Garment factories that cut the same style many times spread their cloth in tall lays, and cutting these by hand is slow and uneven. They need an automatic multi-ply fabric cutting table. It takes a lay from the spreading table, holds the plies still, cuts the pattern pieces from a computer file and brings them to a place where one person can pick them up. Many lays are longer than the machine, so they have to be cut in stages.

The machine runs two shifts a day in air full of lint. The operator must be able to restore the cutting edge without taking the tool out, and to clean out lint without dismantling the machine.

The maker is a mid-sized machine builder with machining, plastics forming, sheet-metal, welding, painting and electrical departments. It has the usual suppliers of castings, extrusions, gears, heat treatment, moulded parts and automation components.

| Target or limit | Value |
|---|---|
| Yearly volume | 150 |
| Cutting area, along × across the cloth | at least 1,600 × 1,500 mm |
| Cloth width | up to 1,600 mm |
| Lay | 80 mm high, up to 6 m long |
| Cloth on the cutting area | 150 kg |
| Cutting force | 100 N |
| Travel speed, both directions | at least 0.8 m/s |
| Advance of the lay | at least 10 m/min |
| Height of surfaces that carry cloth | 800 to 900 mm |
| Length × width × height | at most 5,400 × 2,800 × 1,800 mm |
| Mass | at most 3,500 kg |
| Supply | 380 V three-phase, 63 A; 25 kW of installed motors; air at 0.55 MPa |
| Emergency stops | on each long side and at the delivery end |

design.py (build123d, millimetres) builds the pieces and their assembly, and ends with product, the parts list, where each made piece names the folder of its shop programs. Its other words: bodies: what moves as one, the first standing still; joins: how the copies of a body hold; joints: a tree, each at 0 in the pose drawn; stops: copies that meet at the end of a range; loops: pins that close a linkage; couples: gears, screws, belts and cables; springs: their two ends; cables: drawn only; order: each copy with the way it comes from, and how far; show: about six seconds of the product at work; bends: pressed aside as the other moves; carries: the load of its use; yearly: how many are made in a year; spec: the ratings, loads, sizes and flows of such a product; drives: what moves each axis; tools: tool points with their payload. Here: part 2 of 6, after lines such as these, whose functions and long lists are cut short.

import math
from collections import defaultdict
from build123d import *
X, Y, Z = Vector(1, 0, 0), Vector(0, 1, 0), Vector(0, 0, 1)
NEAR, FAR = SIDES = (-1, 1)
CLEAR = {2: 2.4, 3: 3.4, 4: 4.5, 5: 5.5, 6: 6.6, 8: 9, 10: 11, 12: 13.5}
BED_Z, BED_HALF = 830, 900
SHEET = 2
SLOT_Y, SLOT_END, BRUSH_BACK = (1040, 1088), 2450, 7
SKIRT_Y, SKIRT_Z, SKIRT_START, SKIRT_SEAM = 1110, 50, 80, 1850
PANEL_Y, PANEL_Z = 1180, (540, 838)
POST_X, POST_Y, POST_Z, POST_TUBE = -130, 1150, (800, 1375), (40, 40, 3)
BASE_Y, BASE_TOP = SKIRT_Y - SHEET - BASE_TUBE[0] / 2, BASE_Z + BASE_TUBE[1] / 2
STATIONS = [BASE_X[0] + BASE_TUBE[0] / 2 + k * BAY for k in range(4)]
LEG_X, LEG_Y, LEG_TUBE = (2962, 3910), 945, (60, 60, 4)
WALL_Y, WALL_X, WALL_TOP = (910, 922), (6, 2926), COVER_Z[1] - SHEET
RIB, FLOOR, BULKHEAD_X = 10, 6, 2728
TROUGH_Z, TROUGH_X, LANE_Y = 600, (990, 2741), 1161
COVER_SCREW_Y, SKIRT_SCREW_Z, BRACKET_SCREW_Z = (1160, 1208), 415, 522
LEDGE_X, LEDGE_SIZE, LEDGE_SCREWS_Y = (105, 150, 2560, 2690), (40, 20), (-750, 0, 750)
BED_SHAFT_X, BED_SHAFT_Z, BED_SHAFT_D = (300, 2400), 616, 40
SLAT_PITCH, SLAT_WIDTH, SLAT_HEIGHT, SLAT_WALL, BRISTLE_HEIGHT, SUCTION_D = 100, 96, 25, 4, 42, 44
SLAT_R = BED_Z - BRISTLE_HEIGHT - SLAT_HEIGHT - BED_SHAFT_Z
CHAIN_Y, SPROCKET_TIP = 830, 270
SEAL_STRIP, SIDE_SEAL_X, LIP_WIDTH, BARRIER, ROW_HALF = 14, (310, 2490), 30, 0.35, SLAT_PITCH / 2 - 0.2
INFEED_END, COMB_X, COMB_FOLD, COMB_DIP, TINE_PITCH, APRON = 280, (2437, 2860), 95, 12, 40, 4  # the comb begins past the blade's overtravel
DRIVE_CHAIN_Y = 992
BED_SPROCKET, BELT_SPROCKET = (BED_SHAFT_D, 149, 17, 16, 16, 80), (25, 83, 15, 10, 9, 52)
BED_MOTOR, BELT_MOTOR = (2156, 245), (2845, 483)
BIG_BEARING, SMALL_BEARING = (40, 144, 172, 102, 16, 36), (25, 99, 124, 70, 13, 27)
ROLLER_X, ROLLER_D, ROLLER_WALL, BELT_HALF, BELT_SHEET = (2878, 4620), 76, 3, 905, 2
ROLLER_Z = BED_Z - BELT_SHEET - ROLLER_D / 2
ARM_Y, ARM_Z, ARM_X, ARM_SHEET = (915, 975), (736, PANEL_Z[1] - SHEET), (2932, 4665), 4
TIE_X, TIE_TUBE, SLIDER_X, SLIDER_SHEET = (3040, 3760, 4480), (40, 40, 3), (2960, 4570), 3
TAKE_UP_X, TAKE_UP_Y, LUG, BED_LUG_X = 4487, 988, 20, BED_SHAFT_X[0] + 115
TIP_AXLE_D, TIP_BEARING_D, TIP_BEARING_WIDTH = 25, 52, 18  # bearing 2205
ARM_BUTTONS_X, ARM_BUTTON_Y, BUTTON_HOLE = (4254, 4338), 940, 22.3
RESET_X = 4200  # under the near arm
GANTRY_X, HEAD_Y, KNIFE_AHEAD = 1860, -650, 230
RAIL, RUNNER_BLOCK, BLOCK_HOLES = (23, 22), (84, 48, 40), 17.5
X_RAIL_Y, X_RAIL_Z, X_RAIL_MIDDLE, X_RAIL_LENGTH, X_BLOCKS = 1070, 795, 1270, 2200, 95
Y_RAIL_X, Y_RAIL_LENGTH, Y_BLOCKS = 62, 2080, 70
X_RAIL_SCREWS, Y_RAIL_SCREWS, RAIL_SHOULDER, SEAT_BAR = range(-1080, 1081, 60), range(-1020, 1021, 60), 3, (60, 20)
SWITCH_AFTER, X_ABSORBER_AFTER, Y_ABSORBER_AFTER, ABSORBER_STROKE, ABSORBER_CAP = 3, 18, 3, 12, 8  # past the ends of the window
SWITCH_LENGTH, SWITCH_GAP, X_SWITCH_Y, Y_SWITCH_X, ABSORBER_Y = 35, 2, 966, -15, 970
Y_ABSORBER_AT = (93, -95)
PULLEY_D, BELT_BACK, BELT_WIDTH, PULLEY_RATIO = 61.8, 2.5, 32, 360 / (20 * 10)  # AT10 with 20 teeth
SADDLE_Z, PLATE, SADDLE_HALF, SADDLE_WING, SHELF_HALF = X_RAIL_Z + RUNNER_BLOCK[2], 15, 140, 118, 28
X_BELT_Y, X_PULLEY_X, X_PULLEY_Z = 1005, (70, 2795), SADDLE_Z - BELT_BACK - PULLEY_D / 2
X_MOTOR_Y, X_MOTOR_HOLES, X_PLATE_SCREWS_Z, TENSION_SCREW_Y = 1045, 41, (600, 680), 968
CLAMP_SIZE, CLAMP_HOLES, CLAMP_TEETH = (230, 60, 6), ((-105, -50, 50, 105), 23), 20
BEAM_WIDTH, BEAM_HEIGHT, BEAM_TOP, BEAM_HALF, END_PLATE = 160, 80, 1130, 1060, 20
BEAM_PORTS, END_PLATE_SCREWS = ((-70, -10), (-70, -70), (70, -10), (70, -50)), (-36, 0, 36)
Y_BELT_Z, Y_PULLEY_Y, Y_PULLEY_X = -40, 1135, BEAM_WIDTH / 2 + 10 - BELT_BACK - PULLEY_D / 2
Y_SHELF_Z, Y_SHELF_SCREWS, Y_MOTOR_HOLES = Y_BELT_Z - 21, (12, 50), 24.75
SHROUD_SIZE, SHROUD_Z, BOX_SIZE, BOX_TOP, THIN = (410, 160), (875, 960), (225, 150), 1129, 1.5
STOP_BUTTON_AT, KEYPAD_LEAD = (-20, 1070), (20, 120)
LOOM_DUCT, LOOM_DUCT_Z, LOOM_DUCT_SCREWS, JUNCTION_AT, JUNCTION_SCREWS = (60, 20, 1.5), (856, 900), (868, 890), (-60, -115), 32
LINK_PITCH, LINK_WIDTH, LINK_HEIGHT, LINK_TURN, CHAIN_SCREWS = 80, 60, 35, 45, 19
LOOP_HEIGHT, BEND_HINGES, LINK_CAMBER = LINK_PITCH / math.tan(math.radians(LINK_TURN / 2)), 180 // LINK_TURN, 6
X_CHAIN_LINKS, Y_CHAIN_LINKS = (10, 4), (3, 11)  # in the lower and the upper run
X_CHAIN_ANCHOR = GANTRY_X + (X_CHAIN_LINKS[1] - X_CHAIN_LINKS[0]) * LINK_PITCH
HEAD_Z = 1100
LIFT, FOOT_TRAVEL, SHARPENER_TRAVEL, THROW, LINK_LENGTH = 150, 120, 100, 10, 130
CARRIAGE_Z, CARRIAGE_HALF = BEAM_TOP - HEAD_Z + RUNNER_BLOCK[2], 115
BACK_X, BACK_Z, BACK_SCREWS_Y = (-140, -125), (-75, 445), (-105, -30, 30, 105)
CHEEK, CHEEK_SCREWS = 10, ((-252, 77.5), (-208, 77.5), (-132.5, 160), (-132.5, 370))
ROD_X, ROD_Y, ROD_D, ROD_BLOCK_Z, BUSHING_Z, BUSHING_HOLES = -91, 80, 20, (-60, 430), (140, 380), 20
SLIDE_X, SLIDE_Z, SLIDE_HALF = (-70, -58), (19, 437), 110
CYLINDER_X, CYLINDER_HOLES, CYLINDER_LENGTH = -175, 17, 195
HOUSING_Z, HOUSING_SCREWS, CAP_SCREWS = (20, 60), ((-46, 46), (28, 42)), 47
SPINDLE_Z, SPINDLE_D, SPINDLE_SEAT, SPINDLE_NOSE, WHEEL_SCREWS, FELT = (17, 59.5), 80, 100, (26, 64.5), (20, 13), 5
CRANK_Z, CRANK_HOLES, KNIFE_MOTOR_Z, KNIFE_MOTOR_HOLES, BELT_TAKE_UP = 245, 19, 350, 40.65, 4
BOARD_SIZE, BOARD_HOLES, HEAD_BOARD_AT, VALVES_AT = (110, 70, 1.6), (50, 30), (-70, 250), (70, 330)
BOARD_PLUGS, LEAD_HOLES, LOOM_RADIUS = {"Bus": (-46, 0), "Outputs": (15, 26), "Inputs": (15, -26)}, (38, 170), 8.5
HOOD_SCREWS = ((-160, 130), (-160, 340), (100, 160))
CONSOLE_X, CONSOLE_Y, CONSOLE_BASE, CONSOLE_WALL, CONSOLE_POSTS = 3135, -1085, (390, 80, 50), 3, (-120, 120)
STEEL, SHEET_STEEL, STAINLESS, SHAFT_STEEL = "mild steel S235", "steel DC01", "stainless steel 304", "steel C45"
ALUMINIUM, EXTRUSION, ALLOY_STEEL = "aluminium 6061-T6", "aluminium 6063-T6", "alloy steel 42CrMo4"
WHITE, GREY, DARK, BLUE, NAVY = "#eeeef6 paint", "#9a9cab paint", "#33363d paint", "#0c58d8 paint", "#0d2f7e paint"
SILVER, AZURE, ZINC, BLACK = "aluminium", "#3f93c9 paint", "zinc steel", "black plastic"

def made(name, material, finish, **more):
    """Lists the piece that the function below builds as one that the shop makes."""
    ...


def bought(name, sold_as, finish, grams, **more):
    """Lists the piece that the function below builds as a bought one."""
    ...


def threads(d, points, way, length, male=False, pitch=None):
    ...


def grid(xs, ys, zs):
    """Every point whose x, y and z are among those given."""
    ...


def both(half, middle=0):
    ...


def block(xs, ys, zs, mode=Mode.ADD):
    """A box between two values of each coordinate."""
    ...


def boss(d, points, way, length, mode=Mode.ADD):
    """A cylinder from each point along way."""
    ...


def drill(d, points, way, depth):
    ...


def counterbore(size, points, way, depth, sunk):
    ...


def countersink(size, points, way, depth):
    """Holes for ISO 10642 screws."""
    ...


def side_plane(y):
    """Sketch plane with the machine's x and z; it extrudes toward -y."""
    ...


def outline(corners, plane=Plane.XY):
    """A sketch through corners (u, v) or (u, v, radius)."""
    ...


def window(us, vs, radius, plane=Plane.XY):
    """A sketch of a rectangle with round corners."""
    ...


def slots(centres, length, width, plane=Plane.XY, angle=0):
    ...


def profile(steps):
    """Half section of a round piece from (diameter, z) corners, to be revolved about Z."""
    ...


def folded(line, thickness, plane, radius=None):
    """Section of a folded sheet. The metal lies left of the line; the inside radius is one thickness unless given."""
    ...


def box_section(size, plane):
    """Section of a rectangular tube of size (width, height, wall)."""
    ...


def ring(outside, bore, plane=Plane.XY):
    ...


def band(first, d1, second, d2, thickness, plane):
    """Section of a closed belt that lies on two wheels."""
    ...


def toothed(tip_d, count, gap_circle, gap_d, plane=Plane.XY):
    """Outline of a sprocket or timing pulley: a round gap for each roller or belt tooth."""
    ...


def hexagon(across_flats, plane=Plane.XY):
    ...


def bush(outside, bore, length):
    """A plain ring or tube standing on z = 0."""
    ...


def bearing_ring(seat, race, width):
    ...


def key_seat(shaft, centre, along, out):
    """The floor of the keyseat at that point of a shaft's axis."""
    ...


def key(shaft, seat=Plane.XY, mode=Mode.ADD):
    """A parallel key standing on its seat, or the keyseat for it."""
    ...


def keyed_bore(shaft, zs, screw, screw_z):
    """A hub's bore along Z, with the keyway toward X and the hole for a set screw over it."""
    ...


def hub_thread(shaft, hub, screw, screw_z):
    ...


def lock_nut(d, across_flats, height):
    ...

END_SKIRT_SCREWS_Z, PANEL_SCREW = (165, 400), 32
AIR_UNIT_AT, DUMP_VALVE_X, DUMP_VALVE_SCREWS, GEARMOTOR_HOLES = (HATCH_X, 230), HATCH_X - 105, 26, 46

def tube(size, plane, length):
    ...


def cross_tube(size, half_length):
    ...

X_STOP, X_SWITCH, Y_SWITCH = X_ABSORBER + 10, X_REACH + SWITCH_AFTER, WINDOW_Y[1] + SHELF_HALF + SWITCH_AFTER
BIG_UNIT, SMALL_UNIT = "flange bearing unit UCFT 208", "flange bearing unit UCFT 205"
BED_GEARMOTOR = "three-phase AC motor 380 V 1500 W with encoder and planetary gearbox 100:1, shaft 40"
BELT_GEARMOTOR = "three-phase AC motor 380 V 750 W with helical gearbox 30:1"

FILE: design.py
BED_CENTRES = BED_SHAFT_X[1] - BED_SHAFT_X[0]
HUB_KEY, HUB_LENGTH, CONVEYOR_HUB = 32, 72, 70
DRIVE_KEY_Y, CONVEYOR_KEY_Y, SHAFT_END = DRIVE_CHAIN_Y + HUB_KEY, CHAIN_Y - HUB_KEY, DRIVE_CHAIN_Y + HUB_LENGTH


def slat_seats():
    """Where each slat sits on the chains, from the idler shaft, and the way that it faces: lower run, both ends, upper run."""
    run = range(0, BED_CENTRES + 1, SLAT_PITCH)
    ends = [(x, Z.rotate(Axis.Y, side * angle)) for angle in (135, 90, 45) for x, side in ((0, -1), (BED_CENTRES, 1))]
    return [(X * x + out * SLAT_R, out) for x, out in [(x, -Z) for x in run] + ends + [(x, Z) for x in run]]


def bearing_housing(size):
    bore, spacing, length, width, flange, height = size
    with BuildPart() as housing:
        extrude(slots([(0, 0)], length, length - spacing), flange)
        extrude(outline([(-spacing / 2, -14), (0, -width / 2 + 1), (spacing / 2, -14), (spacing / 2, 14), (0, width / 2 - 1), (-spacing / 2, 14)]), flange)
        boss(width, [(0, 0, 0)], Z, height)
        drill(bore + 14.1, [(0, 0, 0)], Z, height)
        drill(bore + 20.1, [(0, 0, 9.95)], Z, 10.1)
        drill(CLEAR[12], grid(both(spacing / 2), 0, 0), Z, flange)
    return housing.part


def bearing_insert(size):
    bore, height = size[0], size[-1]
    with BuildPart() as insert:
        revolve(profile([(bore, 2), (bore + 14, 2), (bore + 14, 10), (bore + 20, 10), (bore + 20, 20), (bore + 14, 20), (bore + 14, height + 11), (bore, height + 11)]))
        drill(6, [(0, 0, height + 5)], X, bore)
    return insert.part


def insert_thread(size):
    return threads(6, [(size[0] / 2, 0, size[-1] + 5)], X, 7)


@bought("Big bearing housing", BIG_UNIT, "#3c6b52 paint", 1250)
def make_big_bearing_housing():
    return bearing_housing(BIG_BEARING)


@bought("Big bearing insert", BIG_UNIT, "steel", 400, threads=insert_thread(BIG_BEARING))
def make_big_bearing_insert():
    return bearing_insert(BIG_BEARING)


@bought("Small bearing housing", SMALL_UNIT, "#3c6b52 paint", 450)
def make_small_bearing_housing():
    return bearing_housing(SMALL_BEARING)


@bought("Small bearing insert", SMALL_UNIT, "steel", 190, threads=insert_thread(SMALL_BEARING))
def make_small_bearing_insert():
    return bearing_insert(SMALL_BEARING)


def bright_shaft(d, ends, keys=(), pins=()):
    """A shaft of bright bar along Y, with a keyseat on top at each y of keys and an upright hole for each (y, diameter) of pins."""
    with BuildPart() as shaft:
        boss(d, [(0, ends[0], 0)], Y, ends[1] - ends[0])
        for y in keys:
            key(d, key_seat(d, Y * y, Y, Z), Mode.SUBTRACT)
        for y, pin in pins:
            drill(pin, [(0, y, d / 2)], -Z, d)
    return shaft.part


@made("Bed drive shaft", SHAFT_STEEL, "steel")
def make_bed_drive_shaft():
    return bright_shaft(BED_SHAFT_D, (-975, SHAFT_END), [*both(CONVEYOR_KEY_Y), DRIVE_KEY_Y])


@made("Bed idler shaft", SHAFT_STEEL, "steel")
def make_bed_idler_shaft():
    return bright_shaft(BED_SHAFT_D, both(975), both(CONVEYOR_KEY_Y))


@bought("Conveyor sprocket", "conveyor sprocket, 16 teeth, pitch 50, bore 40 with keyway", "blackened steel", 5700, threads=hub_thread(BED_SHAFT_D, CONVEYOR_HUB, 8, HUB_KEY))
def make_conveyor_sprocket():
    with BuildPart() as sprocket:
        extrude(toothed(SPROCKET_TIP, 16, 260, 28), 6, both=True)
        boss(CONVEYOR_HUB, [(0, 0, 0)], Z, HUB_LENGTH)
        keyed_bore(BED_SHAFT_D, (-6, HUB_LENGTH), 8, HUB_KEY)
    return sprocket.part


@bought("Conveyor chain", "conveyor chain, pitch 50, 100 links, with tapped attachments", "blackened steel", 17000,
        threads=[thread for seat, out in slat_seats() for thread in threads(8, [seat], -out, 10)])
def make_conveyor_chain():
    with BuildPart() as chain:
        extrude(band((0, 0), SPROCKET_TIP - 40, (BED_CENTRES, 0), SPROCKET_TIP - 40, SLAT_R - SPROCKET_TIP / 2 + 20, Plane.XZ), 13, both=True)
        extrude(band((0, 0), SPROCKET_TIP - 50, (BED_CENTRES, 0), SPROCKET_TIP - 50, 25, Plane.XZ), 7, both=True, mode=Mode.SUBTRACT)
        with Locations(*(Plane(seat, z_dir=out) for seat, out in slat_seats())):
            Cylinder(4, 20, mode=Mode.SUBTRACT)
    return chain.part


def drive_sprocket(size):
    bore, tip, teeth, roller, width, hub = size
    with BuildPart() as sprocket:
        extrude(toothed(tip, teeth, tip - roller / 2, roller + 1), width / 2, both=True)
        boss(hub, [(0, 0, 0)], Z, HUB_LENGTH)
        keyed_bore(bore, (-width / 2, HUB_LENGTH), 8, HUB_KEY)
    return sprocket.part


@bought("Belt sprocket", "sprocket 10B-1, 15 teeth, bore 25 with keyway", "blackened steel", 1100, threads=hub_thread(BELT_SPROCKET[0], BELT_SPROCKET[-1], 8, HUB_KEY))
def make_belt_sprocket():
    return drive_sprocket(BELT_SPROCKET)


@bought("Bed sprocket", "sprocket 16B-1, 17 teeth, bore 40 with keyway", "blackened steel", 3500, threads=hub_thread(BED_SPROCKET[0], BED_SPROCKET[-1], 8, HUB_KEY))
def make_bed_sprocket():
    return drive_sprocket(BED_SPROCKET)


def drive_chain(motor, shaft, size):
    bore, tip, teeth, roller, width, hub = size
    far = (shaft[0] - motor[0], shaft[1] - motor[1])
    with BuildPart() as chain:
        extrude(band((0, 0), tip - 2 * roller, far, tip - 2 * roller, 1.35 * roller, Plane.XZ), width, both=True)
        extrude(band((0, 0), tip - 3 * roller, far, tip - 3 * roller, 1.5 * roller, Plane.XZ), width / 2 + 0.3, both=True, mode=Mode.SUBTRACT)
    return chain.part


@bought("Bed drive chain", "roller chain 16B-1, 52 links", "blackened steel", 3570)
def make_bed_drive_chain():
    return drive_chain(BED_MOTOR, (BED_SHAFT_X[1], BED_SHAFT_Z), BED_SPROCKET)


@bought("Belt drive chain", "roller chain 10B-1, 54 links", "blackened steel", 800)
def make_belt_drive_chain():
    return drive_chain(BELT_MOTOR, (ROLLER_X[0], ROLLER_Z), BELT_SPROCKET)


GEARMOTOR_THREADS = threads(12, grid(both(GEARMOTOR_HOLES), both(GEARMOTOR_HOLES), 0), -Z, 18)


def gearmotor(d, length, shaft):
    with BuildPart() as motor:  # flange 160, pilot 80, bolt circle 130
        revolve(profile([(0, -length), (d - 6, -length, 15), (d - 6, 70 - length), (d - 24, 70 - length), (d - 24, -150), (150, -150), (150, -20), (160, -20), (160, 0),
                         (80, 0), (80, 4), (0, 4)]))
        extrude(toothed(d, 20, d, 14, Plane.XY.offset(-150)), 220 - length)
        block((d / 2 - 20, d / 2 + 45), both(45), (-270, -170))
        drill(shaft + 0.1, [(0, 0, 4)], -Z, 44)
        drill(12, grid(both(GEARMOTOR_HOLES), both(GEARMOTOR_HOLES), 0), -Z, 18)
    return motor.part


def gearmotor_shaft(sprocket):
    d = sprocket[0]
    with BuildPart() as shaft:
        boss(d, [(0, 0, -39.9)], Z, SHAFT_END - WALL_Y[0] + 39.9)
        key(d, key_seat(d, Z * (DRIVE_KEY_Y - WALL_Y[0]), Z, X))
    return shaft.part


@bought("Bed gearmotor", BED_GEARMOTOR, "#51708f paint", 42000, threads=GEARMOTOR_THREADS)
def make_bed_gearmotor():
    return gearmotor(176, 460, BED_SPROCKET[0])


@bought("Bed gearmotor shaft", BED_GEARMOTOR, "steel", 1500)
def make_bed_gearmotor_shaft():
    return gearmotor_shaft(BED_SPROCKET)


@bought("Belt gearmotor", BELT_GEARMOTOR, "#51708f paint", 19000, threads=GEARMOTOR_THREADS)
def make_belt_gearmotor():
    return gearmotor(156, 390, BELT_SPROCKET[0])


@bought("Belt gearmotor shaft", BELT_GEARMOTOR, "steel", 600)
def make_belt_gearmotor_shaft():
    return gearmotor_shaft(BELT_SPROCKET)


SLAT_LIP = (SLAT_WIDTH / 2 - SLAT_WALL - 4, SLAT_HEIGHT - 3)
SLAT_EDGE = [(SLAT_WIDTH / 2, 0), (SLAT_WIDTH / 2, SLAT_HEIGHT), (SLAT_LIP[0], SLAT_HEIGHT), SLAT_LIP, (SLAT_WIDTH / 2 - SLAT_WALL, SLAT_LIP[1]),
             (SLAT_WIDTH / 2 - SLAT_WALL, SLAT_WALL)]
SLAT_OUTLINE = SLAT_EDGE + [(-x, z) for x, z in SLAT_EDGE[::-1]]


@made("Slat", EXTRUSION, SILVER)
def make_slat():
    with BuildPart() as slat:
        extrude(outline(SLAT_OUTLINE, Plane.XZ), BED_HALF, both=True)
        drill(SUCTION_D, [(0, 0, 0)], Z, SLAT_WALL)
        drill(CLEAR[8], grid(0, both(CHAIN_Y), 0), Z, SLAT_WALL)
    return slat.part


@made("Slat seal", "foam", "black rubber")
def make_slat_seal():
    with BuildPart() as seal:
        block((0, 1.5 * (SLAT_PITCH - SLAT_WIDTH)), both(BED_HALF), (0.5, SLAT_HEIGHT - 0.5))  # closed-cell; the next slat squeezes it by a third
    return seal.part


@made("Slat end cap", "foam", "black rubber")
def make_slat_end_cap():
    with BuildPart() as cap:
        block(both(SLAT_WIDTH / 2 - SLAT_WALL), both(5), (SLAT_WALL, SLAT_LIP[1]))
    return cap.part


@bought("Bristle row", "nylon bristle blocks 100 x 100 x 42, row of 18", "#222226 plastic", 3600, material="nylon bristles")
def make_bristle_row():
    lip = SLAT_LIP[0]
    with BuildPart() as row:  # the bristles of each block are one mass
        block(both(ROW_HALF), both(BED_HALF), (0, BRISTLE_HEIGHT))
        for side in SIDES:
            leg = [(lip, 0), (lip, -3), (lip + 0.5, -3), (lip, -5), (lip - 1.5, -5), (lip - 1.5, 0)]
            extrude(outline([(side * x, z) for x, z in leg], Plane.XZ), BED_HALF - 12, both=True)
        with Locations(*grid(0, range(SLAT_PITCH - BED_HALF, BED_HALF, SLAT_PITCH), BRISTLE_HEIGHT)):
            Box(SLAT_PITCH, 1, 2 * (BRISTLE_HEIGHT - 5), mode=Mode.SUBTRACT)
            Box(60, 1, 2 * BRISTLE_HEIGHT, mode=Mode.SUBTRACT)
    return row.part


@made("Barrier strip", "PET", BLACK)
def make_barrier_strip():
    with BuildPart() as strip:  # film on the front of each row, against air that runs through the bristles from the ends of the bed; notched for the comb's tines
        block((0, BRISTLE_HEIGHT), both(BED_HALF), (0, BARRIER))
        with Locations(*grid(BRISTLE_HEIGHT, range(-BED_HALF, BED_HALF + 1, TINE_PITCH), 0)):
            Box(2 * COMB_DIP + 2, 8, 2, mode=Mode.SUBTRACT)
    return strip.part


@made("Infeed plate", STAINLESS, "stainless steel")
def make_infeed_plate():
    with BuildPart() as plate:
        extrude(folded([(POST_X, 35), (10, 0), (INFEED_END, 0)], APRON, Plane.XZ, 6), WALL_Y[0] - 2, both=True)
        countersink(4, grid(LEDGE_X[:2], LEDGE_SCREWS_Y, APRON), -Z, APRON)
    return plate.part


@made("Comb", STEEL, "#e6e8ee paint")
def make_comb():
    fingers = Plane((0, 0, -COMB_DIP), x_dir=(COMB_FOLD, 0, COMB_DIP), z_dir=(-COMB_DIP, 0, COMB_FOLD))
    with BuildPart() as comb:
        extrude(folded([(0, -COMB_DIP), (COMB_FOLD, 0), (COMB_X[1] - COMB_X[0], 0)], APRON, Plane.XZ, 6), WALL_Y[0] - 2, both=True)
        for y in range(TINE_PITCH // 2 - BED_HALF, BED_HALF, TINE_PITCH):  # tines that taper to 3 and dip into the bristles
            extrude(outline([(0, y - 18.5), (75, y - 16, 10), (75, y + 16, 10), (0, y + 18.5)], fingers), APRON, mode=Mode.SUBTRACT)
        countersink(4, grid([x - COMB_X[0] for x in LEDGE_X[2:]], LEDGE_SCREWS_Y, APRON), -Z, APRON)
    return comb.part


# ---------------------------------------------------------------- unloader
ROLLER_BORE = ROLLER_D - 2 * ROLLER_WALL
SLIDER_Z = BED_Z - BELT_SHEET - SLIDER_SHEET


@made("Unloader leg", STEEL, WHITE)
def make_unloader_leg():
    return tube(LEG_TUBE, Plane.XY, ARM_Z[0] - BASE_TOP)


def unloader_arm(side):
    length, height, flange = ARM_X[1] - ARM_X[0], ARM_Z[1] - ARM_Z[0], side * (ARM_Y[0] - ARM_Y[1])
    with BuildPart() as arm:
        extrude(folded([(flange, 0), (0, 0), (0, height), (flange, height)][::side], ARM_SHEET, Plane.YZ), length)
        extrude(slots([(length, ROLLER_Z - ARM_Z[0])], 170, TIP_AXLE_D + 0.2, Plane.XZ), ARM_SHEET, both=True, mode=Mode.SUBTRACT)
        if side == NEAR:
            drill(BUTTON_HOLE, grid([x - ARM_X[0] for x in ARM_BUTTONS_X], ARM_Y[1] - ARM_BUTTON_Y, height), -Z, ARM_SHEET)
            drill(BUTTON_HOLE, [(RESET_X - ARM_X[0], ARM_Y[1] - ARM_BUTTON_Y, 0)], Z, ARM_SHEET)
    return arm.part


@made("Near arm", STEEL, WHITE)
def make_near_arm():
    return unloader_arm(NEAR)


@made("Far arm", STEEL, WHITE)
def make_far_arm():
    return unloader_arm(FAR)


@made("Arm tie", STEEL, WHITE)
def make_arm_tie():
    return cross_tube(TIE_TUBE, ARM_Y[1] - ARM_SHEET)


@made("Slider deck", STEEL, WHITE)
def make_slider_deck():
    with BuildPart() as deck:
        extrude(window((0, SLIDER_X[1] - SLIDER_X[0]), both(BELT_HALF + 5), 5), SLIDER_SHEET)
    return deck.part


@made("Panel bracket", STEEL, WHITE)
def make_panel_bracket():
    root, top = ARM_Y[1], ARM_Z[1]
    skirt, outer, sill = SKIRT_Y - SHEET - root, PANEL_Y - SHEET - 0.5 - root, PANEL_Z[0] + SHEET - top
    with BuildPart() as bracket:
        extrude(outline([(0, 0), (0, -100), (skirt - 40, sill - 40, 5), (skirt, sill - 40), (skirt, sill), (outer, sill, 3), (outer, 0, 3)], Plane.YZ), RIB / 2, both=True)
        drill(100, [(-RIB / 2, 110, -110)], X, RIB)
        drill(5, [(0, skirt, BRACKET_SCREW_Z - top)], -Y, 12)
        drill(5, [(0, -CONSOLE_Y - root, 0)], -Z, 12)
        drill(5, [(0, PANEL_Y - PANEL_SCREW - root, sill)], Z, 12)
    return bracket.part


@made("Roller tube", STEEL, GREY)
def make_roller_tube():
    return bush(ROLLER_D, ROLLER_BORE, 2 * BELT_HALF)


@made("Roller disc", STEEL, GREY)
def make_roller_disc():
    return bush(ROLLER_BORE - 0.3, SMALL_BEARING[0] + 0.3, RIB)


@made("Drive axle", STEEL, GREY)
def make_drive_axle():
    return bright_shaft(SMALL_BEARING[0], (-962, SHAFT_END), [DRIVE_KEY_Y])


@made("Roller end", STEEL, GREY)
def make_roller_end():
    seat, shoulder, length = TIP_BEARING_D - 0.02, TIP_BEARING_D - 6, TIP_BEARING_WIDTH + 8
    with BuildPart() as end:
        revolve(profile([(shoulder, -length), (ROLLER_BORE - 2, -length), (ROLLER_BORE - 0.3, 1 - length), (ROLLER_BORE - 0.3, 0), (TIP_BEARING_D + 1, 0), (seat, -0.5),
                         (seat, -TIP_BEARING_WIDTH), (shoulder, -TIP_BEARING_WIDTH)]))
    return end.part


TIP_BEARING = "sealed self-aligning ball bearing 2205, 25 x 52 x 18"  # it bears a tilt of 1.5 degrees; the belt's pull bends the axle by 1


@bought("Roller bearing outer ring", TIP_BEARING, "steel", 105)
def make_roller_bearing_outer_ring():
    return bearing_ring(TIP_BEARING_D, 35.1, TIP_BEARING_WIDTH)


@bought("Roller bearing inner ring", TIP_BEARING, "steel", 58)
def make_roller_bearing_inner_ring():
    return bearing_ring(TIP_AXLE_D, 35, TIP_BEARING_WIDTH)


@made("Tip axle", "hardened shaft steel", "steel")
def make_tip_axle():
    return bright_shaft(TIP_AXLE_D, both(TAKE_UP_Y + 12))


@made("Axle sleeve", STEEL, ZINC)
def make_axle_sleeve():
    return bush(TIP_AXLE_D + 7, TIP_AXLE_D + 1, ARM_Y[1] - ARM_SHEET - BELT_HALF - 0.2)


@bought("Unloading belt", "coated fabric conveyor belt 1810 wide, spliced in place", "#464e56 plastic", 16500, material="fabric")
def make_unloading_belt():
    with BuildPart() as belt:
        extrude(band((0, 0), ROLLER_D, (ROLLER_X[1] - ROLLER_X[0], 0), ROLLER_D, BELT_SHEET, Plane.XZ), BELT_HALF, both=True)
    return belt.part


# ---------------------------------------------------------------- guides and belt drives of X and Y
GUIDE = "profile rail guide HGR25 with HGH25CA blocks"
IDLER = "flanged idler pulley for 32 AT10 with two ball bearings"
Y_GEARMOTOR = "AC servo motor 400 W 3000 rpm with absolute encoder and planetary gearbox 10:1"


def profile_rail(length, screws):
    width, height = RAIL
    with BuildPart() as rail:
        block(both(length / 2), both(width / 2), (0, height))
        drill(5, grid(-length / 2, both(width / 2), 13), X, length)
        counterbore(6, grid(screws, 0, height), -Z, height, 9)
    return rail.part


@bought("Y rail", GUIDE, "blackened steel", 6680)
def make_y_rail():
    return profile_rail(Y_RAIL_LENGTH, Y_RAIL_SCREWS)


@bought("Runner block", GUIDE, "steel", 510, threads=threads(6, grid(both(BLOCK_HOLES), both(BLOCK_HOLES), RUNNER_BLOCK[2]), -Z, 9))
def make_runner_block():
    length, width, height = RUNNER_BLOCK
    with BuildPart() as runner:
        block(both(length / 2), both(width / 2), (5.5, height))
        block(both(length / 2), both(RAIL[0] / 2 + 0.05), (0, RAIL[1] + 0.05), Mode.SUBTRACT)
        boss(4.9, grid(-length / 2, both(RAIL[0] / 2), 13), X, length)
        drill(6, grid(both(BLOCK_HOLES), both(BLOCK_HOLES), height), -Z, 9)
    return runner.part


@bought("Shock absorber", "hydraulic shock absorber M20 x 1.5, stroke 12, 40 J", "blackened steel", 200, threads=threads(20, [(0, 0, 0)], -Z, 85, male=True, pitch=1.5))
def make_shock_absorber():
    tip = ABSORBER_STROKE + ABSORBER_CAP
    with BuildPart() as absorber:  # one piece with its rod out
        revolve(profile([(0, -85), (20, -85), (20, 0), (6, 0), (6, ABSORBER_STROKE), (15, ABSORBER_STROKE), (15, tip, 2), (0, tip)]))
    return absorber.part


@bought("Absorber nut", "lock nut M20 x 1.5", "blackened steel", 12, threads=threads(20, [(0, 0, 0)], Z, 7, pitch=1.5))
def make_absorber_nut():
    return lock_nut(20, 26, 7)


def axis_pulley_rim():
    extrude(toothed(PULLEY_D, 20, PULLEY_D, 5), 17, both=True)
    boss(67, grid(0, 0, (-19, 17)), Z, 2)


@bought("Y pulley", "timing pulley 20 AT10 32, bore 14 with keyway", SILVER, 260, threads=threads(5, [(24, 0, 0)], -X, 15))
def make_y_pulley():
    with BuildPart() as pulley:
        axis_pulley_rim()
        drill(14, [(0, 0, -19)], Z, 38)
        block((0, 9), both(2.5), both(19), Mode.SUBTRACT)
        drill(5, [(0, 0, 0)], X, 34)
    return pulley.part


@bought("Idler wheel", IDLER, SILVER, 260)
def make_idler_wheel():
    with BuildPart() as wheel:
        axis_pulley_rim()
        revolve(profile([(0, -19), (20.1, -19), (20.1, -10.05), (26.1, -10.05), (26.1, 10.05), (20.1, 10.05), (20.1, 19), (0, 19)]), mode=Mode.SUBTRACT)
    return wheel.part


@bought("Idler sleeve", IDLER, "steel", 90)
def make_idler_sleeve():
    with BuildPart() as sleeve:
        revolve(profile([(12.2, -21), (20, -21), (20, -10), (26, -10), (26, 10), (20, 10), (20, 21), (12.2, 21)]))
    return sleeve.part


@bought("Y belt", "timing belt 32 AT10, steel cord", "#d9dde0 plastic", 950, material="TPU")
def make_y_belt():
    with BuildPart() as belt:
        extrude(band((0, -Y_PULLEY_Y), PULLEY_D, (0, Y_PULLEY_Y), PULLEY_D, BELT_BACK, Plane.XY), BELT_WIDTH / 2, both=True)
    return belt.part


@made("Belt clamp", STEEL, ZINC)
def make_belt_clamp():
    length, width, thickness = CLAMP_SIZE
    with BuildPart() as clamp:
        extrude(window(both(length / 2), both(width / 2), 3), -thickness)
        teeth = [(10 * (k - (CLAMP_TEETH - 1) / 2), 0) for k in range(CLAMP_TEETH)]  # ten teeth of each end of the AT10 belt hold 2350 N
        extrude(slots(teeth, BELT_WIDTH + 6, 6, angle=90), -thickness, mode=Mode.SUBTRACT)
        drill(5, grid(CLAMP_HOLES[0], both(CLAMP_HOLES[1]), 0), -Z, thickness)
    return clamp.part


@bought("Y motor", Y_GEARMOTOR, DARK, 2300, threads=threads(5, grid(both(Y_MOTOR_HOLES), both(Y_MOTOR_HOLES), 0), -Z, 12))
def make_y_motor():
    with BuildPart() as motor:  # flange 60 square, pilot 50, bolt circle 70
        extrude(window(both(30), both(30), 3), -16)
        boss(58, [(0, 0, -16)], -Z, 50)
        extrude(window(both(30), both(30), 8, Plane.XY.offset(-66)), -86)
        boss(50, [(0, 0, 0)], Z, 4)
        block((-44, -30), both(12), (-130, -100))
        drill(14.1, [(0, 0, 4)], -Z, 24)
        drill(5, grid(both(Y_MOTOR_HOLES), both(Y_MOTOR_HOLES), 0), -Z, 12)
    return motor.part


@bought("Y motor shaft", Y_GEARMOTOR, "steel", 85)
def make_y_motor_shaft():
    with BuildPart() as shaft:
        boss(14, [(0, 0, -19.9)], Z, 68)
        block((0, 9), both(2.5), (20, 46))
    return shaft.part


# ---------------------------------------------------------------- gantry
Y_SEAT_X = Y_RAIL_X - RAIL[0] / 2  # the rails' seats and shoulders are milled out of two pads of the extrusion
BEAM_EDGE = [(Y_SEAT_X - 6, 0), (Y_SEAT_X - 6, RAIL_SHOULDER), (BEAM_WIDTH / 2 - 2, RAIL_SHOULDER), (BEAM_WIDTH / 2 - 2, 0), (BEAM_WIDTH / 2, -2),
             (BEAM_WIDTH / 2, 2 - BEAM_HEIGHT), (BEAM_WIDTH / 2 - 2, -BEAM_HEIGHT)]
BEAM_OUTLINE = BEAM_EDGE + [(-x, z) for x, z in BEAM_EDGE[::-1]]
BEAM_CELLS = ([(-2.5, -5), (-42, -5), (-47, -10), (-56, -10), (-64, -18), (-75, -18), (-75, -62), (-66, -62), (-62, -66), (-62, -75), (-2.5, -75)],
              [(2.5, -5), (42, -5), (47, -10), (56, -10), (64, -18), (75, -18), (75, -42), (66, -42), (62, -46), (62, -54), (66, -58), (75, -58), (75, -75),
               (2.5, -75)])
BEAM_CABLE_HOLE = (-22, -80)
Y_CHAIN_ANCHOR = HEAD_Y + CARRIAGE_HALF + CHEEK / 2 + (Y_CHAIN_LINKS[1] - Y_CHAIN_LINKS[0]) * LINK_PITCH
SHOULDER_Z, SHOULDER_SCREW_X = SHROUD_Z[1] - THIN - BEAM_TOP, 128
BOX_SCREWS_Z, LINER_SCREWS = (985, 1100), (both(120), 915)


@made("Beam", EXTRUSION, "#dfe3ea paint")
def make_beam():
    with BuildPart() as beam:
        extrude(outline(BEAM_OUTLINE, Plane.XZ), BEAM_HALF, both=True)
        for cell in BEAM_CELLS:
            extrude(outline(cell, Plane.XZ), BEAM_HALF, both=True, mode=Mode.SUBTRACT)
        for side in SIDES:
            block((side * Y_SEAT_X, side * BEAM_WIDTH / 2), both(BEAM_HALF), (0, RAIL_SHOULDER), Mode.SUBTRACT)
        drill(6, grid(both(Y_RAIL_X), Y_RAIL_SCREWS, 0), -Z, 20)
        drill(12, grid(Y_SWITCH_X, both(Y_SWITCH), -BEAM_HEIGHT), Z, 5)
        drill(36, [(*BEAM_CABLE_HOLE, 0)], -Z, 5)
        drill(4, grid(both(CHAIN_SCREWS), Y_CHAIN_ANCHOR, 0), -Z, 5)
        for side in SIDES:
            drill(8, [(x, side * BEAM_HALF, z) for x, z in BEAM_PORTS], Y * -side, 26)
    return beam.part


@made("Gantry end plate", ALUMINIUM, SILVER)
def make_gantry_end_plate():
    foot, top, half = SADDLE_Z + PLATE - BEAM_TOP, BOX_TOP - THIN - BEAM_TOP, BOX_SIZE[0] / 2 - THIN
    face = END_PLATE / 2
    edge = [(SADDLE_HALF, foot), (SADDLE_HALF, SHOULDER_Z), (half - 8, SHOULDER_Z, 6), (half - 8, SHOULDER_Z + 18, 6), (half, SHOULDER_Z + 18), (half, top)]
    with BuildPart() as plate:
        extrude(outline(edge + [(-x, *rest) for x, *rest in edge[::-1]], Plane.XZ), face, both=True)
        for run in ((14, 36), (81, 99)):
            extrude(window(run, both(22, Y_BELT_Z), 6, Plane.XZ), face, both=True, mode=Mode.SUBTRACT)
        extrude(window((-58, -6), both(22, Y_BELT_Z), 8, Plane.XZ), face, both=True, mode=Mode.SUBTRACT)
        drill(CLEAR[8], [(x, face, z) for x, z in BEAM_PORTS], -Y, END_PLATE)
        drill(CLEAR[5], grid(Y_SHELF_SCREWS, face, Y_SHELF_Z - PLATE / 2), -Y, END_PLATE)
        drill(4, grid(LINER_SCREWS[0], face, LINER_SCREWS[1] - BEAM_TOP), -Y, END_PLATE)
        drill(8, grid(END_PLATE_SCREWS, 0, foot), Z, 21)
        drill(20, [(Y_ABSORBER_AT[0], face, Y_ABSORBER_AT[1])], -Y, END_PLATE)
        drill(4, grid(both(JUNCTION_SCREWS, JUNCTION_AT[0]), face, JUNCTION_AT[1]), -Y, END_PLATE)
        drill(4, grid(-SADDLE_HALF, 0, [z - BEAM_TOP for z in LOOM_DUCT_SCREWS]), X, 12)
        drill(4, grid(both(SHOULDER_SCREW_X), 0, SHOULDER_Z), -Z, 12)
        for side in SIDES:
            drill(4, grid(side * half, 0, [z - BEAM_TOP for z in BOX_SCREWS_Z]), X * -side, 12)
    return plate.part


SADDLE_BLOCK_SCREWS = (both(BLOCK_HOLES, -X_BLOCKS) + both(BLOCK_HOLES, X_BLOCKS), both(BLOCK_HOLES))
SADDLE_CLAMP_SCREWS = (CLAMP_HOLES[0], both(CLAMP_HOLES[1], X_BELT_Y - X_RAIL_Y))
TOW_SCREWS = (both(20), 28)


@made("Saddle", ALUMINIUM, SILVER)
def make_saddle():
    edge = [(SADDLE_HALF, 40, 4), (SADDLE_HALF, -30, 4), (SADDLE_WING, -42, 8), (SADDLE_WING, -108, 2)]
    with BuildPart() as saddle:
        extrude(outline(edge + [(-x, *rest) for x, *rest in edge[::-1]]), PLATE)
        counterbore(6, grid(*SADDLE_BLOCK_SCREWS, PLATE), -Z, PLATE, 6.5)
        counterbore(5, grid(*SADDLE_CLAMP_SCREWS, PLATE), -Z, PLATE, 4)
        drill(CLEAR[8], grid(END_PLATE_SCREWS, 0, PLATE), -Z, PLATE)
        drill(5, grid(*TOW_SCREWS, PLATE), -Z, PLATE)
    return saddle.part


def pulley_shelf(side):
    """The plate under a Y pulley, about that pulley's axis."""
    root = side * (BEAM_HALF + END_PLATE - Y_PULLEY_Y)
    extrude(outline([(-Y_PULLEY_X, root), (36, root), (36, side * 36, 8), (-40, side * 36, 8)]), -PLATE)
    drill(5, grid([x - Y_PULLEY_X for x in Y_SHELF_SCREWS], root, -PLATE / 2), Y * side, 14)


@made("Y motor shelf", ALUMINIUM, SILVER)
def make_y_motor_shelf():
    with BuildPart() as shelf:
        pulley_shelf(FAR)
        drill(50.1, [(0, 0, 0)], -Z, PLATE)
        counterbore(5, grid(both(Y_MOTOR_HOLES), both(Y_MOTOR_HOLES), 0), -Z, PLATE, 5)
    return shelf.part

@made("Y idler shelf", ALUMINIUM, SILVER)
def make_y_idler_shelf():
    with BuildPart() as shelf:
        pulley_shelf(NEAR)
        extrude(slots([(0, 0)], 23, 13, angle=90), -PLATE, mode=Mode.SUBTRACT)
    return shelf.part


def wrap(size, radius):
    """Section of a cover that is folded round three sides and open toward the bed."""
    length, depth = size
    return folded([(length / 2, 0), (length / 2, depth), (-length / 2, depth), (-length / 2, 0)], THIN, Plane.XY, radius)


def wrap_lid(size, radius):
    length, depth = size
    return outline([(length / 2, 0), (length / 2, depth, radius + THIN), (-length / 2, depth, radius + THIN), (-length / 2, 0)])


@made("Carriage cover", SHEET_STEEL, BLUE)
def make_carriage_cover():
    with BuildPart() as cover:
        extrude(wrap(SHROUD_SIZE, 20), SHROUD_Z[0] - SHROUD_Z[1] + THIN)
    return cover.part


@made("Carriage cover top", SHEET_STEEL, BLUE)
def make_carriage_cover_top():
    with BuildPart() as top:
        extrude(wrap_lid(SHROUD_SIZE, 20), THIN)
        extrude(window(both(BOX_SIZE[0] / 2 - 1), (-20, BOX_SIZE[1] - 10), 5), THIN, mode=Mode.SUBTRACT)
        drill(CLEAR[4], grid(both(SHOULDER_SCREW_X), END_PLATE / 2, 0), Z, THIN)
    return top.part


@made("Carriage cover back", SHEET_STEEL, BLUE)
def make_carriage_cover_back():
    with BuildPart() as back:
        extrude(window(both(SHROUD_SIZE[0] / 2), (0, SHROUD_Z[1] - SHROUD_Z[0]), 2, Plane.XZ), THIN)
        drill(CLEAR[4], grid(LINER_SCREWS[0], 0, LINER_SCREWS[1] - SHROUD_Z[0]), -Y, THIN)
    return back.part


@made("Button box", SHEET_STEEL, WHITE)
def make_button_box():
    with BuildPart() as box:
        extrude(wrap(BOX_SIZE, 3), BOX_TOP - THIN - SHROUD_Z[1])
        drill(BUTTON_HOLE, [(-STOP_BUTTON_AT[0], BOX_SIZE[1], STOP_BUTTON_AT[1] - SHROUD_Z[1])], -Y, THIN)
        drill(CLEAR[4], grid(-BOX_SIZE[0] / 2, END_PLATE / 2, [z - SHROUD_Z[1] for z in BOX_SCREWS_Z]), X, BOX_SIZE[0])
    return box.part


@made("Button box top", SHEET_STEEL, WHITE)
def make_button_box_top():
    with BuildPart() as top:
        extrude(wrap_lid(BOX_SIZE, 3), THIN)
        drill(12, [KEYPAD_LEAD], Z, THIN)  # way for the keypad's lead
    return top.part


@made("Far box top", SHEET_STEEL, WHITE)
def make_far_box_top():
    with BuildPart() as top:  # it has no keypad: the energy chain lies down on it at the far end of Y
        extrude(wrap_lid(BOX_SIZE, 3), THIN)
    return top.part


@bought("Junction box", "plug-in distribution box for bus and sensors, 24 V", BLACK, 70)
def make_junction_box():
    with BuildPart() as box:
        extrude(window(both(JUNCTION_SCREWS + 6), both(14), 3), 3)
        extrude(window(both(26), both(14), 3), 22)
        drill(CLEAR[4], grid(both(JUNCTION_SCREWS), 0, 0), Z, 3)
    return box.part


@bought("Keypad", "self-adhesive membrane keypad, 8 keys, with RS-485 key encoder 24 V", "#3b4250 plastic", 30)
def make_keypad():
    with BuildPart() as keypad:
        extrude(window(both(85), (15, 130), 8), 0.6)
        boss(20, grid((-60, -20, 20, 60), (50, 95), 0.6), Z, 0.3)
    return keypad.part


def panel_button(head):
    """A control for a 22 mm panel hole: the head above z = 0, the threaded barrel and its contacts below."""
    with BuildPart() as button:
        revolve(profile([(0, -34), (19, -34), (19, -16), (22, -16), (22, 0), (29, 0), *head]))
    return button.part


BARREL_THREAD = threads(22, [(0, 0, 0)], -Z, 16, male=True, pitch=1)


@bought("Stop button", "emergency stop button 22 mm, two NC contacts 24 V", "#d8281c plastic", 60, threads=BARREL_THREAD)
def make_stop_button():
    return panel_button([(29, 12), (20, 12), (20, 19), (40, 19), (40, 33, 7), (0, 33)])


@bought("Button nut", "lock nut M22 x 1", BLACK, 5, threads=threads(22, [(0, 0, 0)], Z, 5, pitch=1))
def make_button_nut():
    return lock_nut(22, 27, 5)


ENERGY_CHAIN = "energy chain 35 x 60, pitch 80, bend radius 100"


def chain_link(inner):
    """Side plates and crossbars from one pivot at the origin to the next along X. Inner links have the pins, outer links the eyes."""
    outside, high, pivots = LINK_WIDTH / 2 - 3.1 * inner, LINK_HEIGHT / 2, (0, LINK_PITCH)
    for side in SIDES:
        with BuildSketch(side_plane(side * outside)) as plate:
            with Locations((LINK_PITCH / 2, 0)):
                Rectangle(LINK_PITCH + LINK_HEIGHT, LINK_HEIGHT)
            chamfer(plate.vertices(), 10.5)
        extrude(plate.sketch, side * 3)
        block(both(20, LINK_PITCH / 2), both(outside), (side * (high - 2.5), side * high))
        if inner:
            boss(8, grid(pivots, side * outside, 0), Y * side, 3)
        else:
            drill(8.2, grid(pivots, side * outside, 0), Y * -side, 3)


@bought("Inner link", ENERGY_CHAIN, BLACK, 45)
def make_inner_link():
    with BuildPart() as link:
        chain_link(inner=True)
    return link.part


@bought("Outer link", ENERGY_CHAIN, BLACK, 45)
def make_outer_link():
    with BuildPart() as link:
        chain_link(inner=False)
    return link.part


@bought("Chain end", ENERGY_CHAIN, BLACK, 40)
def make_chain_end():
    with BuildPart() as end:
        chain_link(inner=False)
        block((0, LINK_PITCH), both(LINK_WIDTH / 2 - 3), (0, LINK_HEIGHT), Mode.SUBTRACT)
        drill(CLEAR[4], grid(LINK_PITCH / 2, both(CHAIN_SCREWS), 0), -Z, LINK_HEIGHT)
    return end.part


# ---------------------------------------------------------------- X axis
X_GEARMOTOR = "AC servo motor 1500 W 3000 rpm with absolute encoder and right-angle planetary gearbox 10:1, hollow shaft 25"
X_HUB_PIN, X_MOTOR_PIN = 29, X_MOTOR_Y + 135
TOW_SHEET = 4


@bought("X rail", GUIDE, "steel", 7060)
def make_x_rail():
    return profile_rail(X_RAIL_LENGTH, X_RAIL_SCREWS)


@made("Cross shaft", SHAFT_STEEL, "steel")
def make_cross_shaft():
    return bright_shaft(SMALL_BEARING[0], (-X_MOTOR_PIN - 15, X_BELT_Y + 19), pins=[(y, 8) for y in (-X_MOTOR_PIN, *both(X_BELT_Y - X_HUB_PIN))])


@bought("X pulley", "timing pulley 20 AT10 32 with hub, bore 25", SILVER, 270)
def make_x_pulley():
    with BuildPart() as pulley:
        axis_pulley_rim()
        boss(45, [(0, 0, 19)], Z, 20)
        drill(SMALL_BEARING[0], [(0, 0, -19)], Z, 58)
        drill(8, [(-25, 0, X_HUB_PIN)], X, 50)
    return pulley.part


@made("Idler pillar", STEEL, ZINC)
def make_idler_pillar():
    with BuildPart() as piece:
        extrude(ring(50, 12.5), X_BELT_Y - 21 - WALL_Y[1])
        drill(8, [(-25, 0, TENSION_SCREW_Y - WALL_Y[1])], X, 25)
    return piece.part


@bought("X belt", "timing belt 32 AT10, steel cord, 5.65 m", "#d9dde0 plastic", 1130, material="TPU")
def make_x_belt():
    with BuildPart() as belt:
        extrude(band((0, 0), PULLEY_D, (X_PULLEY_X[1] - X_PULLEY_X[0], 0), PULLEY_D, BELT_BACK, Plane.XZ), BELT_WIDTH / 2, both=True)
    return belt.part


@made("X motor plate", ALUMINIUM, SILVER)
def make_x_motor_plate():
    root = STATIONS[-1] + RIB / 2 - X_PULLEY_X[1]
    with BuildPart() as plate:
        extrude(outline([(root, -220), (root + 35, -220, 5), (54, -54, 10), (54, 54, 5), (root, 54, 5)], Plane.XZ), -PLATE)
        drill(70.1, [(0, 0, 0)], Y, PLATE)
        drill(8, grid(both(X_MOTOR_HOLES), 0, both(X_MOTOR_HOLES)), Y, PLATE)
        drill(8, grid(root, PLATE / 2, [z - X_PULLEY_Z for z in X_PLATE_SCREWS_Z]), X, 21)
    return plate.part


@bought("X motor", X_GEARMOTOR, DARK, 10500)
def make_x_motor():
    with BuildPart() as motor:  # flanges 100 square
        extrude(window(both(50), both(50), 4), 12)
        boss(70, [(0, 0, 0)], -Z, 4)
        boss(92, [(0, 0, 12)], Z, 108)
        boss(64, [(0, 0, 70)], -X, 90)
        extrude(window(both(50), both(50, 70), 14, Plane.YZ.offset(-90)), -175)
        block((-255, -215), both(15), (120, 135))
        drill(45.1, [(0, 0, -4)], Z, 124)
        drill(55.1, [(0, 0, 29.95)], Z, 60.1)
        drill(CLEAR[8], grid(both(X_MOTOR_HOLES), both(X_MOTOR_HOLES), 0), Z, 12)
    return motor.part


@bought("X motor hub", X_GEARMOTOR, "steel", 1600)
def make_x_motor_hub():
    end = X_MOTOR_PIN - X_MOTOR_Y
    with BuildPart() as hub:
        revolve(profile([(25, 0), (45, 0), (45, 30), (55, 30), (55, 90), (45, 90), (45, end + 12), (25, end + 12)]))
        drill(8, [(-25, 0, end)], X, 50)
    return hub.part


@bought("Limit switch", "inductive proximity switch M12, range 8, 24 V PNP", "brass", 25, threads=threads(12, [(0, 0, 0)], -Z, SWITCH_LENGTH - 3, male=True, pitch=1))
def make_limit_switch():
    with BuildPart() as switch:  # its target passes across its face and cannot strike it
        revolve(profile([(0, -SWITCH_LENGTH), (9, -SWITCH_LENGTH), (9, 3 - SWITCH_LENGTH), (12, 3 - SWITCH_LENGTH), (12, 0), (0, 0)]))
    return switch.part


@bought("Switch nut", "lock nut M12 x 1", "brass", 4, threads=threads(12, [(0, 0, 0)], Z, 4, pitch=1))
def make_switch_nut():
    return lock_nut(12, 17, 4)


@made("Loom duct", STEEL, ZINC)
def make_loom_duct():
    """Carries the loom, laid flat, up through the slot behind the gantry's leg."""
    length, width, wall = LOOM_DUCT
    holes = [z - LOOM_DUCT_Z[0] for z in LOOM_DUCT_SCREWS]
    with BuildPart() as duct:
        extrude(box_section(LOOM_DUCT, Plane.XY), LOOM_DUCT_Z[1] - LOOM_DUCT_Z[0])
        drill(CLEAR[4], grid(length / 2, 0, holes), -X, wall)
        drill(9, grid(-length / 2, 0, holes), X, wall)
    return duct.part


@bought("Slot brush", "self-adhesive nylon strip brush, trim 23, 2.44 m", "#d9dbe2 plastic", 240, material="nylon bristles", flexible=True)
def make_slot_brush():
    """Two of them close the gantry's slot against fingers and lint."""
    width, ends = X_RAIL_Y - SLOT_Y[0], (10, SLOT_END - 4)
    back, front, parted = GANTRY_X - SADDLE_HALF - LOOM_DUCT[0] - 2, GANTRY_X + SADDLE_HALF + 2, width - END_PLATE / 2
    with BuildPart() as brush:
        block(ends, (0, BRUSH_BACK), both(BRUSH_BACK / 2))
        block(ends, (BRUSH_BACK, width - 0.2), both(0.75))
        extrude(outline([(back - 20, width), (back, parted), (front, parted), (front + 20, width)]), 1, both=True, mode=Mode.SUBTRACT)
    return brush.part


@made("Chain trough", SHEET_STEEL, WHITE)
def make_chain_trough():
    with BuildPart() as trough:
        extrude(folded([(-36, 28), (-36, 0), (36, 0), (36, 28)], SHEET, Plane.YZ), TROUGH_X[1] - TROUGH_X[0])
        drill(CLEAR[4], grid(X_CHAIN_ANCHOR - TROUGH_X[0], both(CHAIN_SCREWS), 0), Z, SHEET)
    return trough.part


@made("Tow bracket", STEEL, ZINC)
def make_tow_bracket():
    seat = TROUGH_Z + SHEET + LOOP_HEIGHT - TOW_SHEET - SADDLE_Z - PLATE
    lane = LANE_Y - X_RAIL_Y
    with BuildPart() as bracket:
        extrude(folded([(18, 0), (48, 0), (48, seat), (lane + 30, seat)], TOW_SHEET, Plane.YZ), 30, both=True)
        drill(CLEAR[5], grid(*TOW_SCREWS, 0), Z, TOW_SHEET)
        drill(4, grid(0, both(CHAIN_SCREWS, lane), seat), Z, TOW_SHEET)
    return bracket.part


# ---------------------------------------------------------------- head carriage
CARRIAGE_SCREWS = ([x - KNIFE_AHEAD for side in SIDES for x in both(BLOCK_HOLES, side * Y_RAIL_X)], both(BLOCK_HOLES, -Y_BLOCKS) + both(BLOCK_HOLES, Y_BLOCKS))
CYLINDER_SCREWS = (both(CYLINDER_HOLES, CYLINDER_X), both(CYLINDER_HOLES))
ROD_BLOCK_SCREWS = (both(12, -ROD_Y) + both(12, ROD_Y), ROD_BLOCK_Z)
HEAD_CLAMP_Z = BEAM_TOP + Y_BELT_Z - HEAD_Z
HEAD_CLAMP_SCREWS = (CLAMP_HOLES[0], both(CLAMP_HOLES[1], HEAD_CLAMP_Z))
HEAD_BOARD_SCREWS = (both(BOARD_HOLES[1], HEAD_BOARD_AT[0]), both(BOARD_HOLES[0], HEAD_BOARD_AT[1]))
VALVE_SCREWS = (VALVES_AT[0], both(45, VALVES_AT[1]))
CHAIN_SEAT_Z = BEAM_TOP - HEAD_Z + LOOP_HEIGHT
LIFT_CYLINDER = "compact pneumatic cylinder 32 x 150 with reed switches and pilot check valve"


@made("Carriage plate", ALUMINIUM, SILVER)
def make_carriage_plate():
    with BuildPart() as plate:
        block((-KNIFE_AHEAD - 90, BACK_X[0]), both(CARRIAGE_HALF), (0, PLATE))
        counterbore(6, grid(*CARRIAGE_SCREWS, PLATE), -Z, PLATE, 6.5)
        drill(CLEAR[6], grid(*CYLINDER_SCREWS, PLATE), -Z, PLATE)
        drill(6, grid(BACK_X[0], BACK_SCREWS_Y, PLATE / 2), -X, 15)
        for side in SIDES:
            drill(6, [(x, side * CARRIAGE_HALF, PLATE / 2) for x, z in CHEEK_SCREWS[:2]], Y * -side, 15)
    return plate.part


@made("Back plate", ALUMINIUM, SILVER)
def make_back_plate():
    with BuildPart() as plate:
        block((0, PLATE), both(CARRIAGE_HALF), BACK_Z)
        extrude(window(both(25), (SLIDE_Z[1] - LIFT - 8, BACK_Z[1] + 20), 7, Plane.YZ), PLATE, mode=Mode.SUBTRACT)
        drill(CLEAR[6], grid(0, BACK_SCREWS_Y, CARRIAGE_Z + PLATE / 2) + grid(0, *ROD_BLOCK_SCREWS), X, PLATE)
        counterbore(5, grid(PLATE, *HEAD_CLAMP_SCREWS), -X, PLATE, 4)
        drill(3, grid(0, *HEAD_BOARD_SCREWS), X, PLATE)
        drill(4, grid(0, *VALVE_SCREWS), X, PLATE)
        drill(20, grid(0, both(LEAD_HOLES[0]), LEAD_HOLES[1]), X, PLATE)
        drill(5, grid(PLATE / 2, both(38), BACK_Z[0]), Z, 14)
        for side in SIDES:
            drill(6, [(PLATE / 2, side * CARRIAGE_HALF, z) for x, z in CHEEK_SCREWS[2:]], Y * -side, 15)
    return plate.part


@made("Head cheek", ALUMINIUM, SILVER)
def make_head_cheek():
    with BuildPart() as cheek:
        extrude(outline([(-290, CARRIAGE_Z, 5), (BACK_X[1], CARRIAGE_Z), (BACK_X[1], 135, 20), (120, 135, 10), (120, 185, 10), (BACK_X[1], 185, 20), (BACK_X[1], 390),
                         (-172, 390, 10), (-190, CHAIN_SEAT_Z, 7), (-270, CHAIN_SEAT_Z, 5)], Plane.XZ), CHEEK / 2, both=True)
        drill(60, [(-225, -CHEEK / 2, 145)], Y, CHEEK)
        drill(CLEAR[6], [(x, -CHEEK / 2, z) for x, z in CHEEK_SCREWS], Y, CHEEK)
        drill(5, [(x, -CHEEK / 2, z) for x, z in HOOD_SCREWS], Y, CHEEK)
        drill(4, grid(both(CHAIN_SCREWS, -KNIFE_AHEAD), 0, CHAIN_SEAT_Z), -Z, 10)
    return cheek.part


@made("Rod block", ALUMINIUM, AZURE)
def make_rod_block():
    back = BACK_X[1] - ROD_X
    with BuildPart() as holder:
        extrude(outline([(back, -20), (17, -20, 8), (17, 20, 8), (back, 20)]), 15, both=True)
        drill(ROD_D, [(0, 0, 15)], -Z, 30)
        drill(6, grid(back, both(12), 0), X, 15)
        drill(6, [(17, 0, 0)], -X, 10)
    return holder.part


@made("Lift rod", "hardened shaft steel", "chrome")
def make_lift_rod():
    with BuildPart() as rod:
        boss(ROD_D, [(0, 0, 0)], Z, BACK_Z[1] - BACK_Z[0])
    return rod.part


@made("Lift damper", "rubber NBR", "black rubber")
def make_lift_damper():
    return bush(34, ROD_D - 0.5, 10)


@bought("Ball bushing", "linear ball bushing unit SC20UU", SILVER, 270, threads=threads(6, grid(21, both(BUSHING_HOLES), both(BUSHING_HOLES)), -X, 12))
def make_ball_bushing():
    with BuildPart() as bushing:
        extrude(outline([(21, -27), (21, 27), (-12, 27), (-20, 14), (-20, -14), (-12, -27)]), 25, both=True)
        drill(ROD_D + 0.06, [(0, 0, 25)], -Z, 50)
        drill(6, grid(21, both(BUSHING_HOLES), both(BUSHING_HOLES)), -X, 12)
    return bushing.part


@bought("Lift cylinder", LIFT_CYLINDER, SILVER, 750, threads=threads(6, grid(both(CYLINDER_HOLES), both(CYLINDER_HOLES), 0), Z, 12))
def make_lift_cylinder():
    with BuildPart() as barrel:
        extrude(window(both(22.5), both(22.5), 4), CYLINDER_LENGTH)
        drill(32, [(0, 0, 8)], Z, LIFT + 22)
        drill(16.1, [(0, 0, CYLINDER_LENGTH)], -Z, 20)
        drill(6, grid(both(CYLINDER_HOLES), both(CYLINDER_HOLES), 0), Z, 12)
        boss(11, grid(0, 22.5, (20, CYLINDER_LENGTH - 20)), Y, 12)
    return barrel.part


@bought("Lift piston rod", LIFT_CYLINDER, "chrome", 300, threads=threads(8, [(0, 0, SLIDE_Z[1] - CARRIAGE_Z - PLATE)], -Z, 16))
def make_lift_piston_rod():
    top = SLIDE_Z[1] - CARRIAGE_Z - PLATE
    with BuildPart() as rod:
        revolve(profile([(0, LIFT + 10), (31.9, LIFT + 10), (31.9, LIFT + 28), (16, LIFT + 28), (16, top), (0, top)]))
        drill(8, [(0, 0, top)], -Z, 16)
    return rod.part


@bought("Valve block", "valve manifold with two 5/2 solenoid valves 24 V 1 W", SILVER, 320)
def make_valve_block():
    with BuildPart() as valves:
        block(both(25), both(52), (0, 15))
        for side in SIDES:
            block(both(9, side * 11), both(37), (15, 42))
        drill(CLEAR[4], grid(0, both(45), 0), Z, 15)
    return valves.part


@made("IO board", "FR4", "green plastic")
def make_io_board():
    length, width, thickness = BOARD_SIZE
    with BuildPart() as board:
        block(both(length / 2), both(width / 2), (0, thickness))
        drill(3.2, grid(both(BOARD_HOLES[0]), both(BOARD_HOLES[1]), 0), Z, thickness)
    return board.part


def spacer_post(d, across_flats, length):
    with BuildPart() as post:
        extrude(hexagon(across_flats), length)
        boss(d, [(0, 0, 0)], -Z, 2 * d)
        drill(d, [(0, 0, length)], -Z, 2 * d + 1)
    return post.part


def spacer_threads(d, length):
    return threads(d, [(0, 0, 0)], -Z, 2 * d, male=True) + threads(d, [(0, 0, length)], -Z, 2 * d + 1)


@bought("Board post", "hexagon spacer M3 x 10, male and female", "brass", 2, threads=spacer_threads(3, 10))
def make_board_post():
    return spacer_post(3, 5.5, 10)


@bought("Hood post", "hexagon spacer M5 x 40, male and female", ZINC, 25, threads=spacer_threads(5, 40))
def make_hood_post():
    return spacer_post(5, 10, 40)


@bought("Motor post", "hexagon spacer M5 x 26, male and female", ZINC, 16, threads=spacer_threads(5, 26))
def make_motor_post():
    return spacer_post(5, 10, 26)


# ---------------------------------------------------------------- lift and knife steering
BUSHING_SCREWS = (both(BUSHING_HOLES, -ROD_Y) + both(BUSHING_HOLES, ROD_Y), both(BUSHING_HOLES, BUSHING_Z[0]) + both(BUSHING_HOLES, BUSHING_Z[1]))
KNIFE_MOTOR_SCREWS = (both(KNIFE_MOTOR_HOLES), both(KNIFE_MOTOR_HOLES, KNIFE_MOTOR_Z))
CRANK_SCREWS = (both(CRANK_HOLES), both(CRANK_HOLES, CRANK_Z))
SLIDE_PLATE, CAP_PLATE = SLIDE_X[1] - SLIDE_X[0], 6
SPINDLE_BEARING = "sealed angular contact ball bearing 71816, 80 x 100 x 10"
C_SERVO = "AC servo motor 100 W 3000 rpm with absolute encoder"


@made("Slide plate", ALUMINIUM, SILVER)
def make_slide_plate():
    edge = [(58, SLIDE_Z[0], 4), (58, 70, 20), (SLIDE_HALF, 105, 10), (SLIDE_HALF, 412, 8), (30, SLIDE_Z[1])]
    with BuildPart() as plate:
        extrude(outline(edge + [(-y, *rest) for y, *rest in edge[::-1]], Plane.YZ), SLIDE_PLATE)
        # Servo flange 100: pilot 95, bolt circle 115. The motor slides in slots to tension the belt.
        for width, centres in ((95.1, [(0, KNIFE_MOTOR_Z)]), (CLEAR[8], [(p.Y, p.Z) for p in grid(0, *KNIFE_MOTOR_SCREWS)])):
            extrude(slots(centres, width + BELT_TAKE_UP, width, Plane.YZ, 90), SLIDE_PLATE, mode=Mode.SUBTRACT)
        drill(42, [(0, 0, CRANK_Z)], X, SLIDE_PLATE)
        drill(4, grid(0, *CRANK_SCREWS), X, SLIDE_PLATE)
        drill(CLEAR[6], grid(0, *BUSHING_SCREWS) + grid(0, *HOUSING_SCREWS), X, SLIDE_PLATE)
        drill(6, grid(SLIDE_PLATE / 2, both(12), SLIDE_Z[1]), -Z, 18)
    return plate.part


@made("Lift arm", ALUMINIUM, SILVER)
def make_lift_arm():
    reach = SLIDE_X[1] - CYLINDER_X
    with BuildPart() as arm:
        extrude(outline([(-18, -21, 15), (reach + 3, -21, 3), (reach + 3, 21, 3), (-18, 21, 15)]), 12)
        drill(CLEAR[8], [(0, 0, 0)], Z, 12)
        drill(CLEAR[6], grid(reach - SLIDE_PLATE / 2, both(12), 0), Z, 12)
    return arm.part


@made("Spindle housing", ALUMINIUM, AZURE)
def make_spindle_housing():
    half = -SLIDE_X[1]
    with BuildPart() as housing:
        extrude(outline([(-half, -half), (half, -half, 12), (half, half, 12), (-half, half)], Plane.XY.offset(HOUSING_Z[0])), HOUSING_Z[1] - HOUSING_Z[0])
        drill(SPINDLE_SEAT - 6, [(0, 0, HOUSING_Z[1])], -Z, 40)
        drill(SPINDLE_SEAT - 0.01, [(0, 0, HOUSING_Z[1])], -Z, 20)
        drill(4, grid(both(CAP_SCREWS), both(CAP_SCREWS), HOUSING_Z[1]), -Z, 10)
        drill(6, grid(-half, *HOUSING_SCREWS), X, 18)
    return housing.part
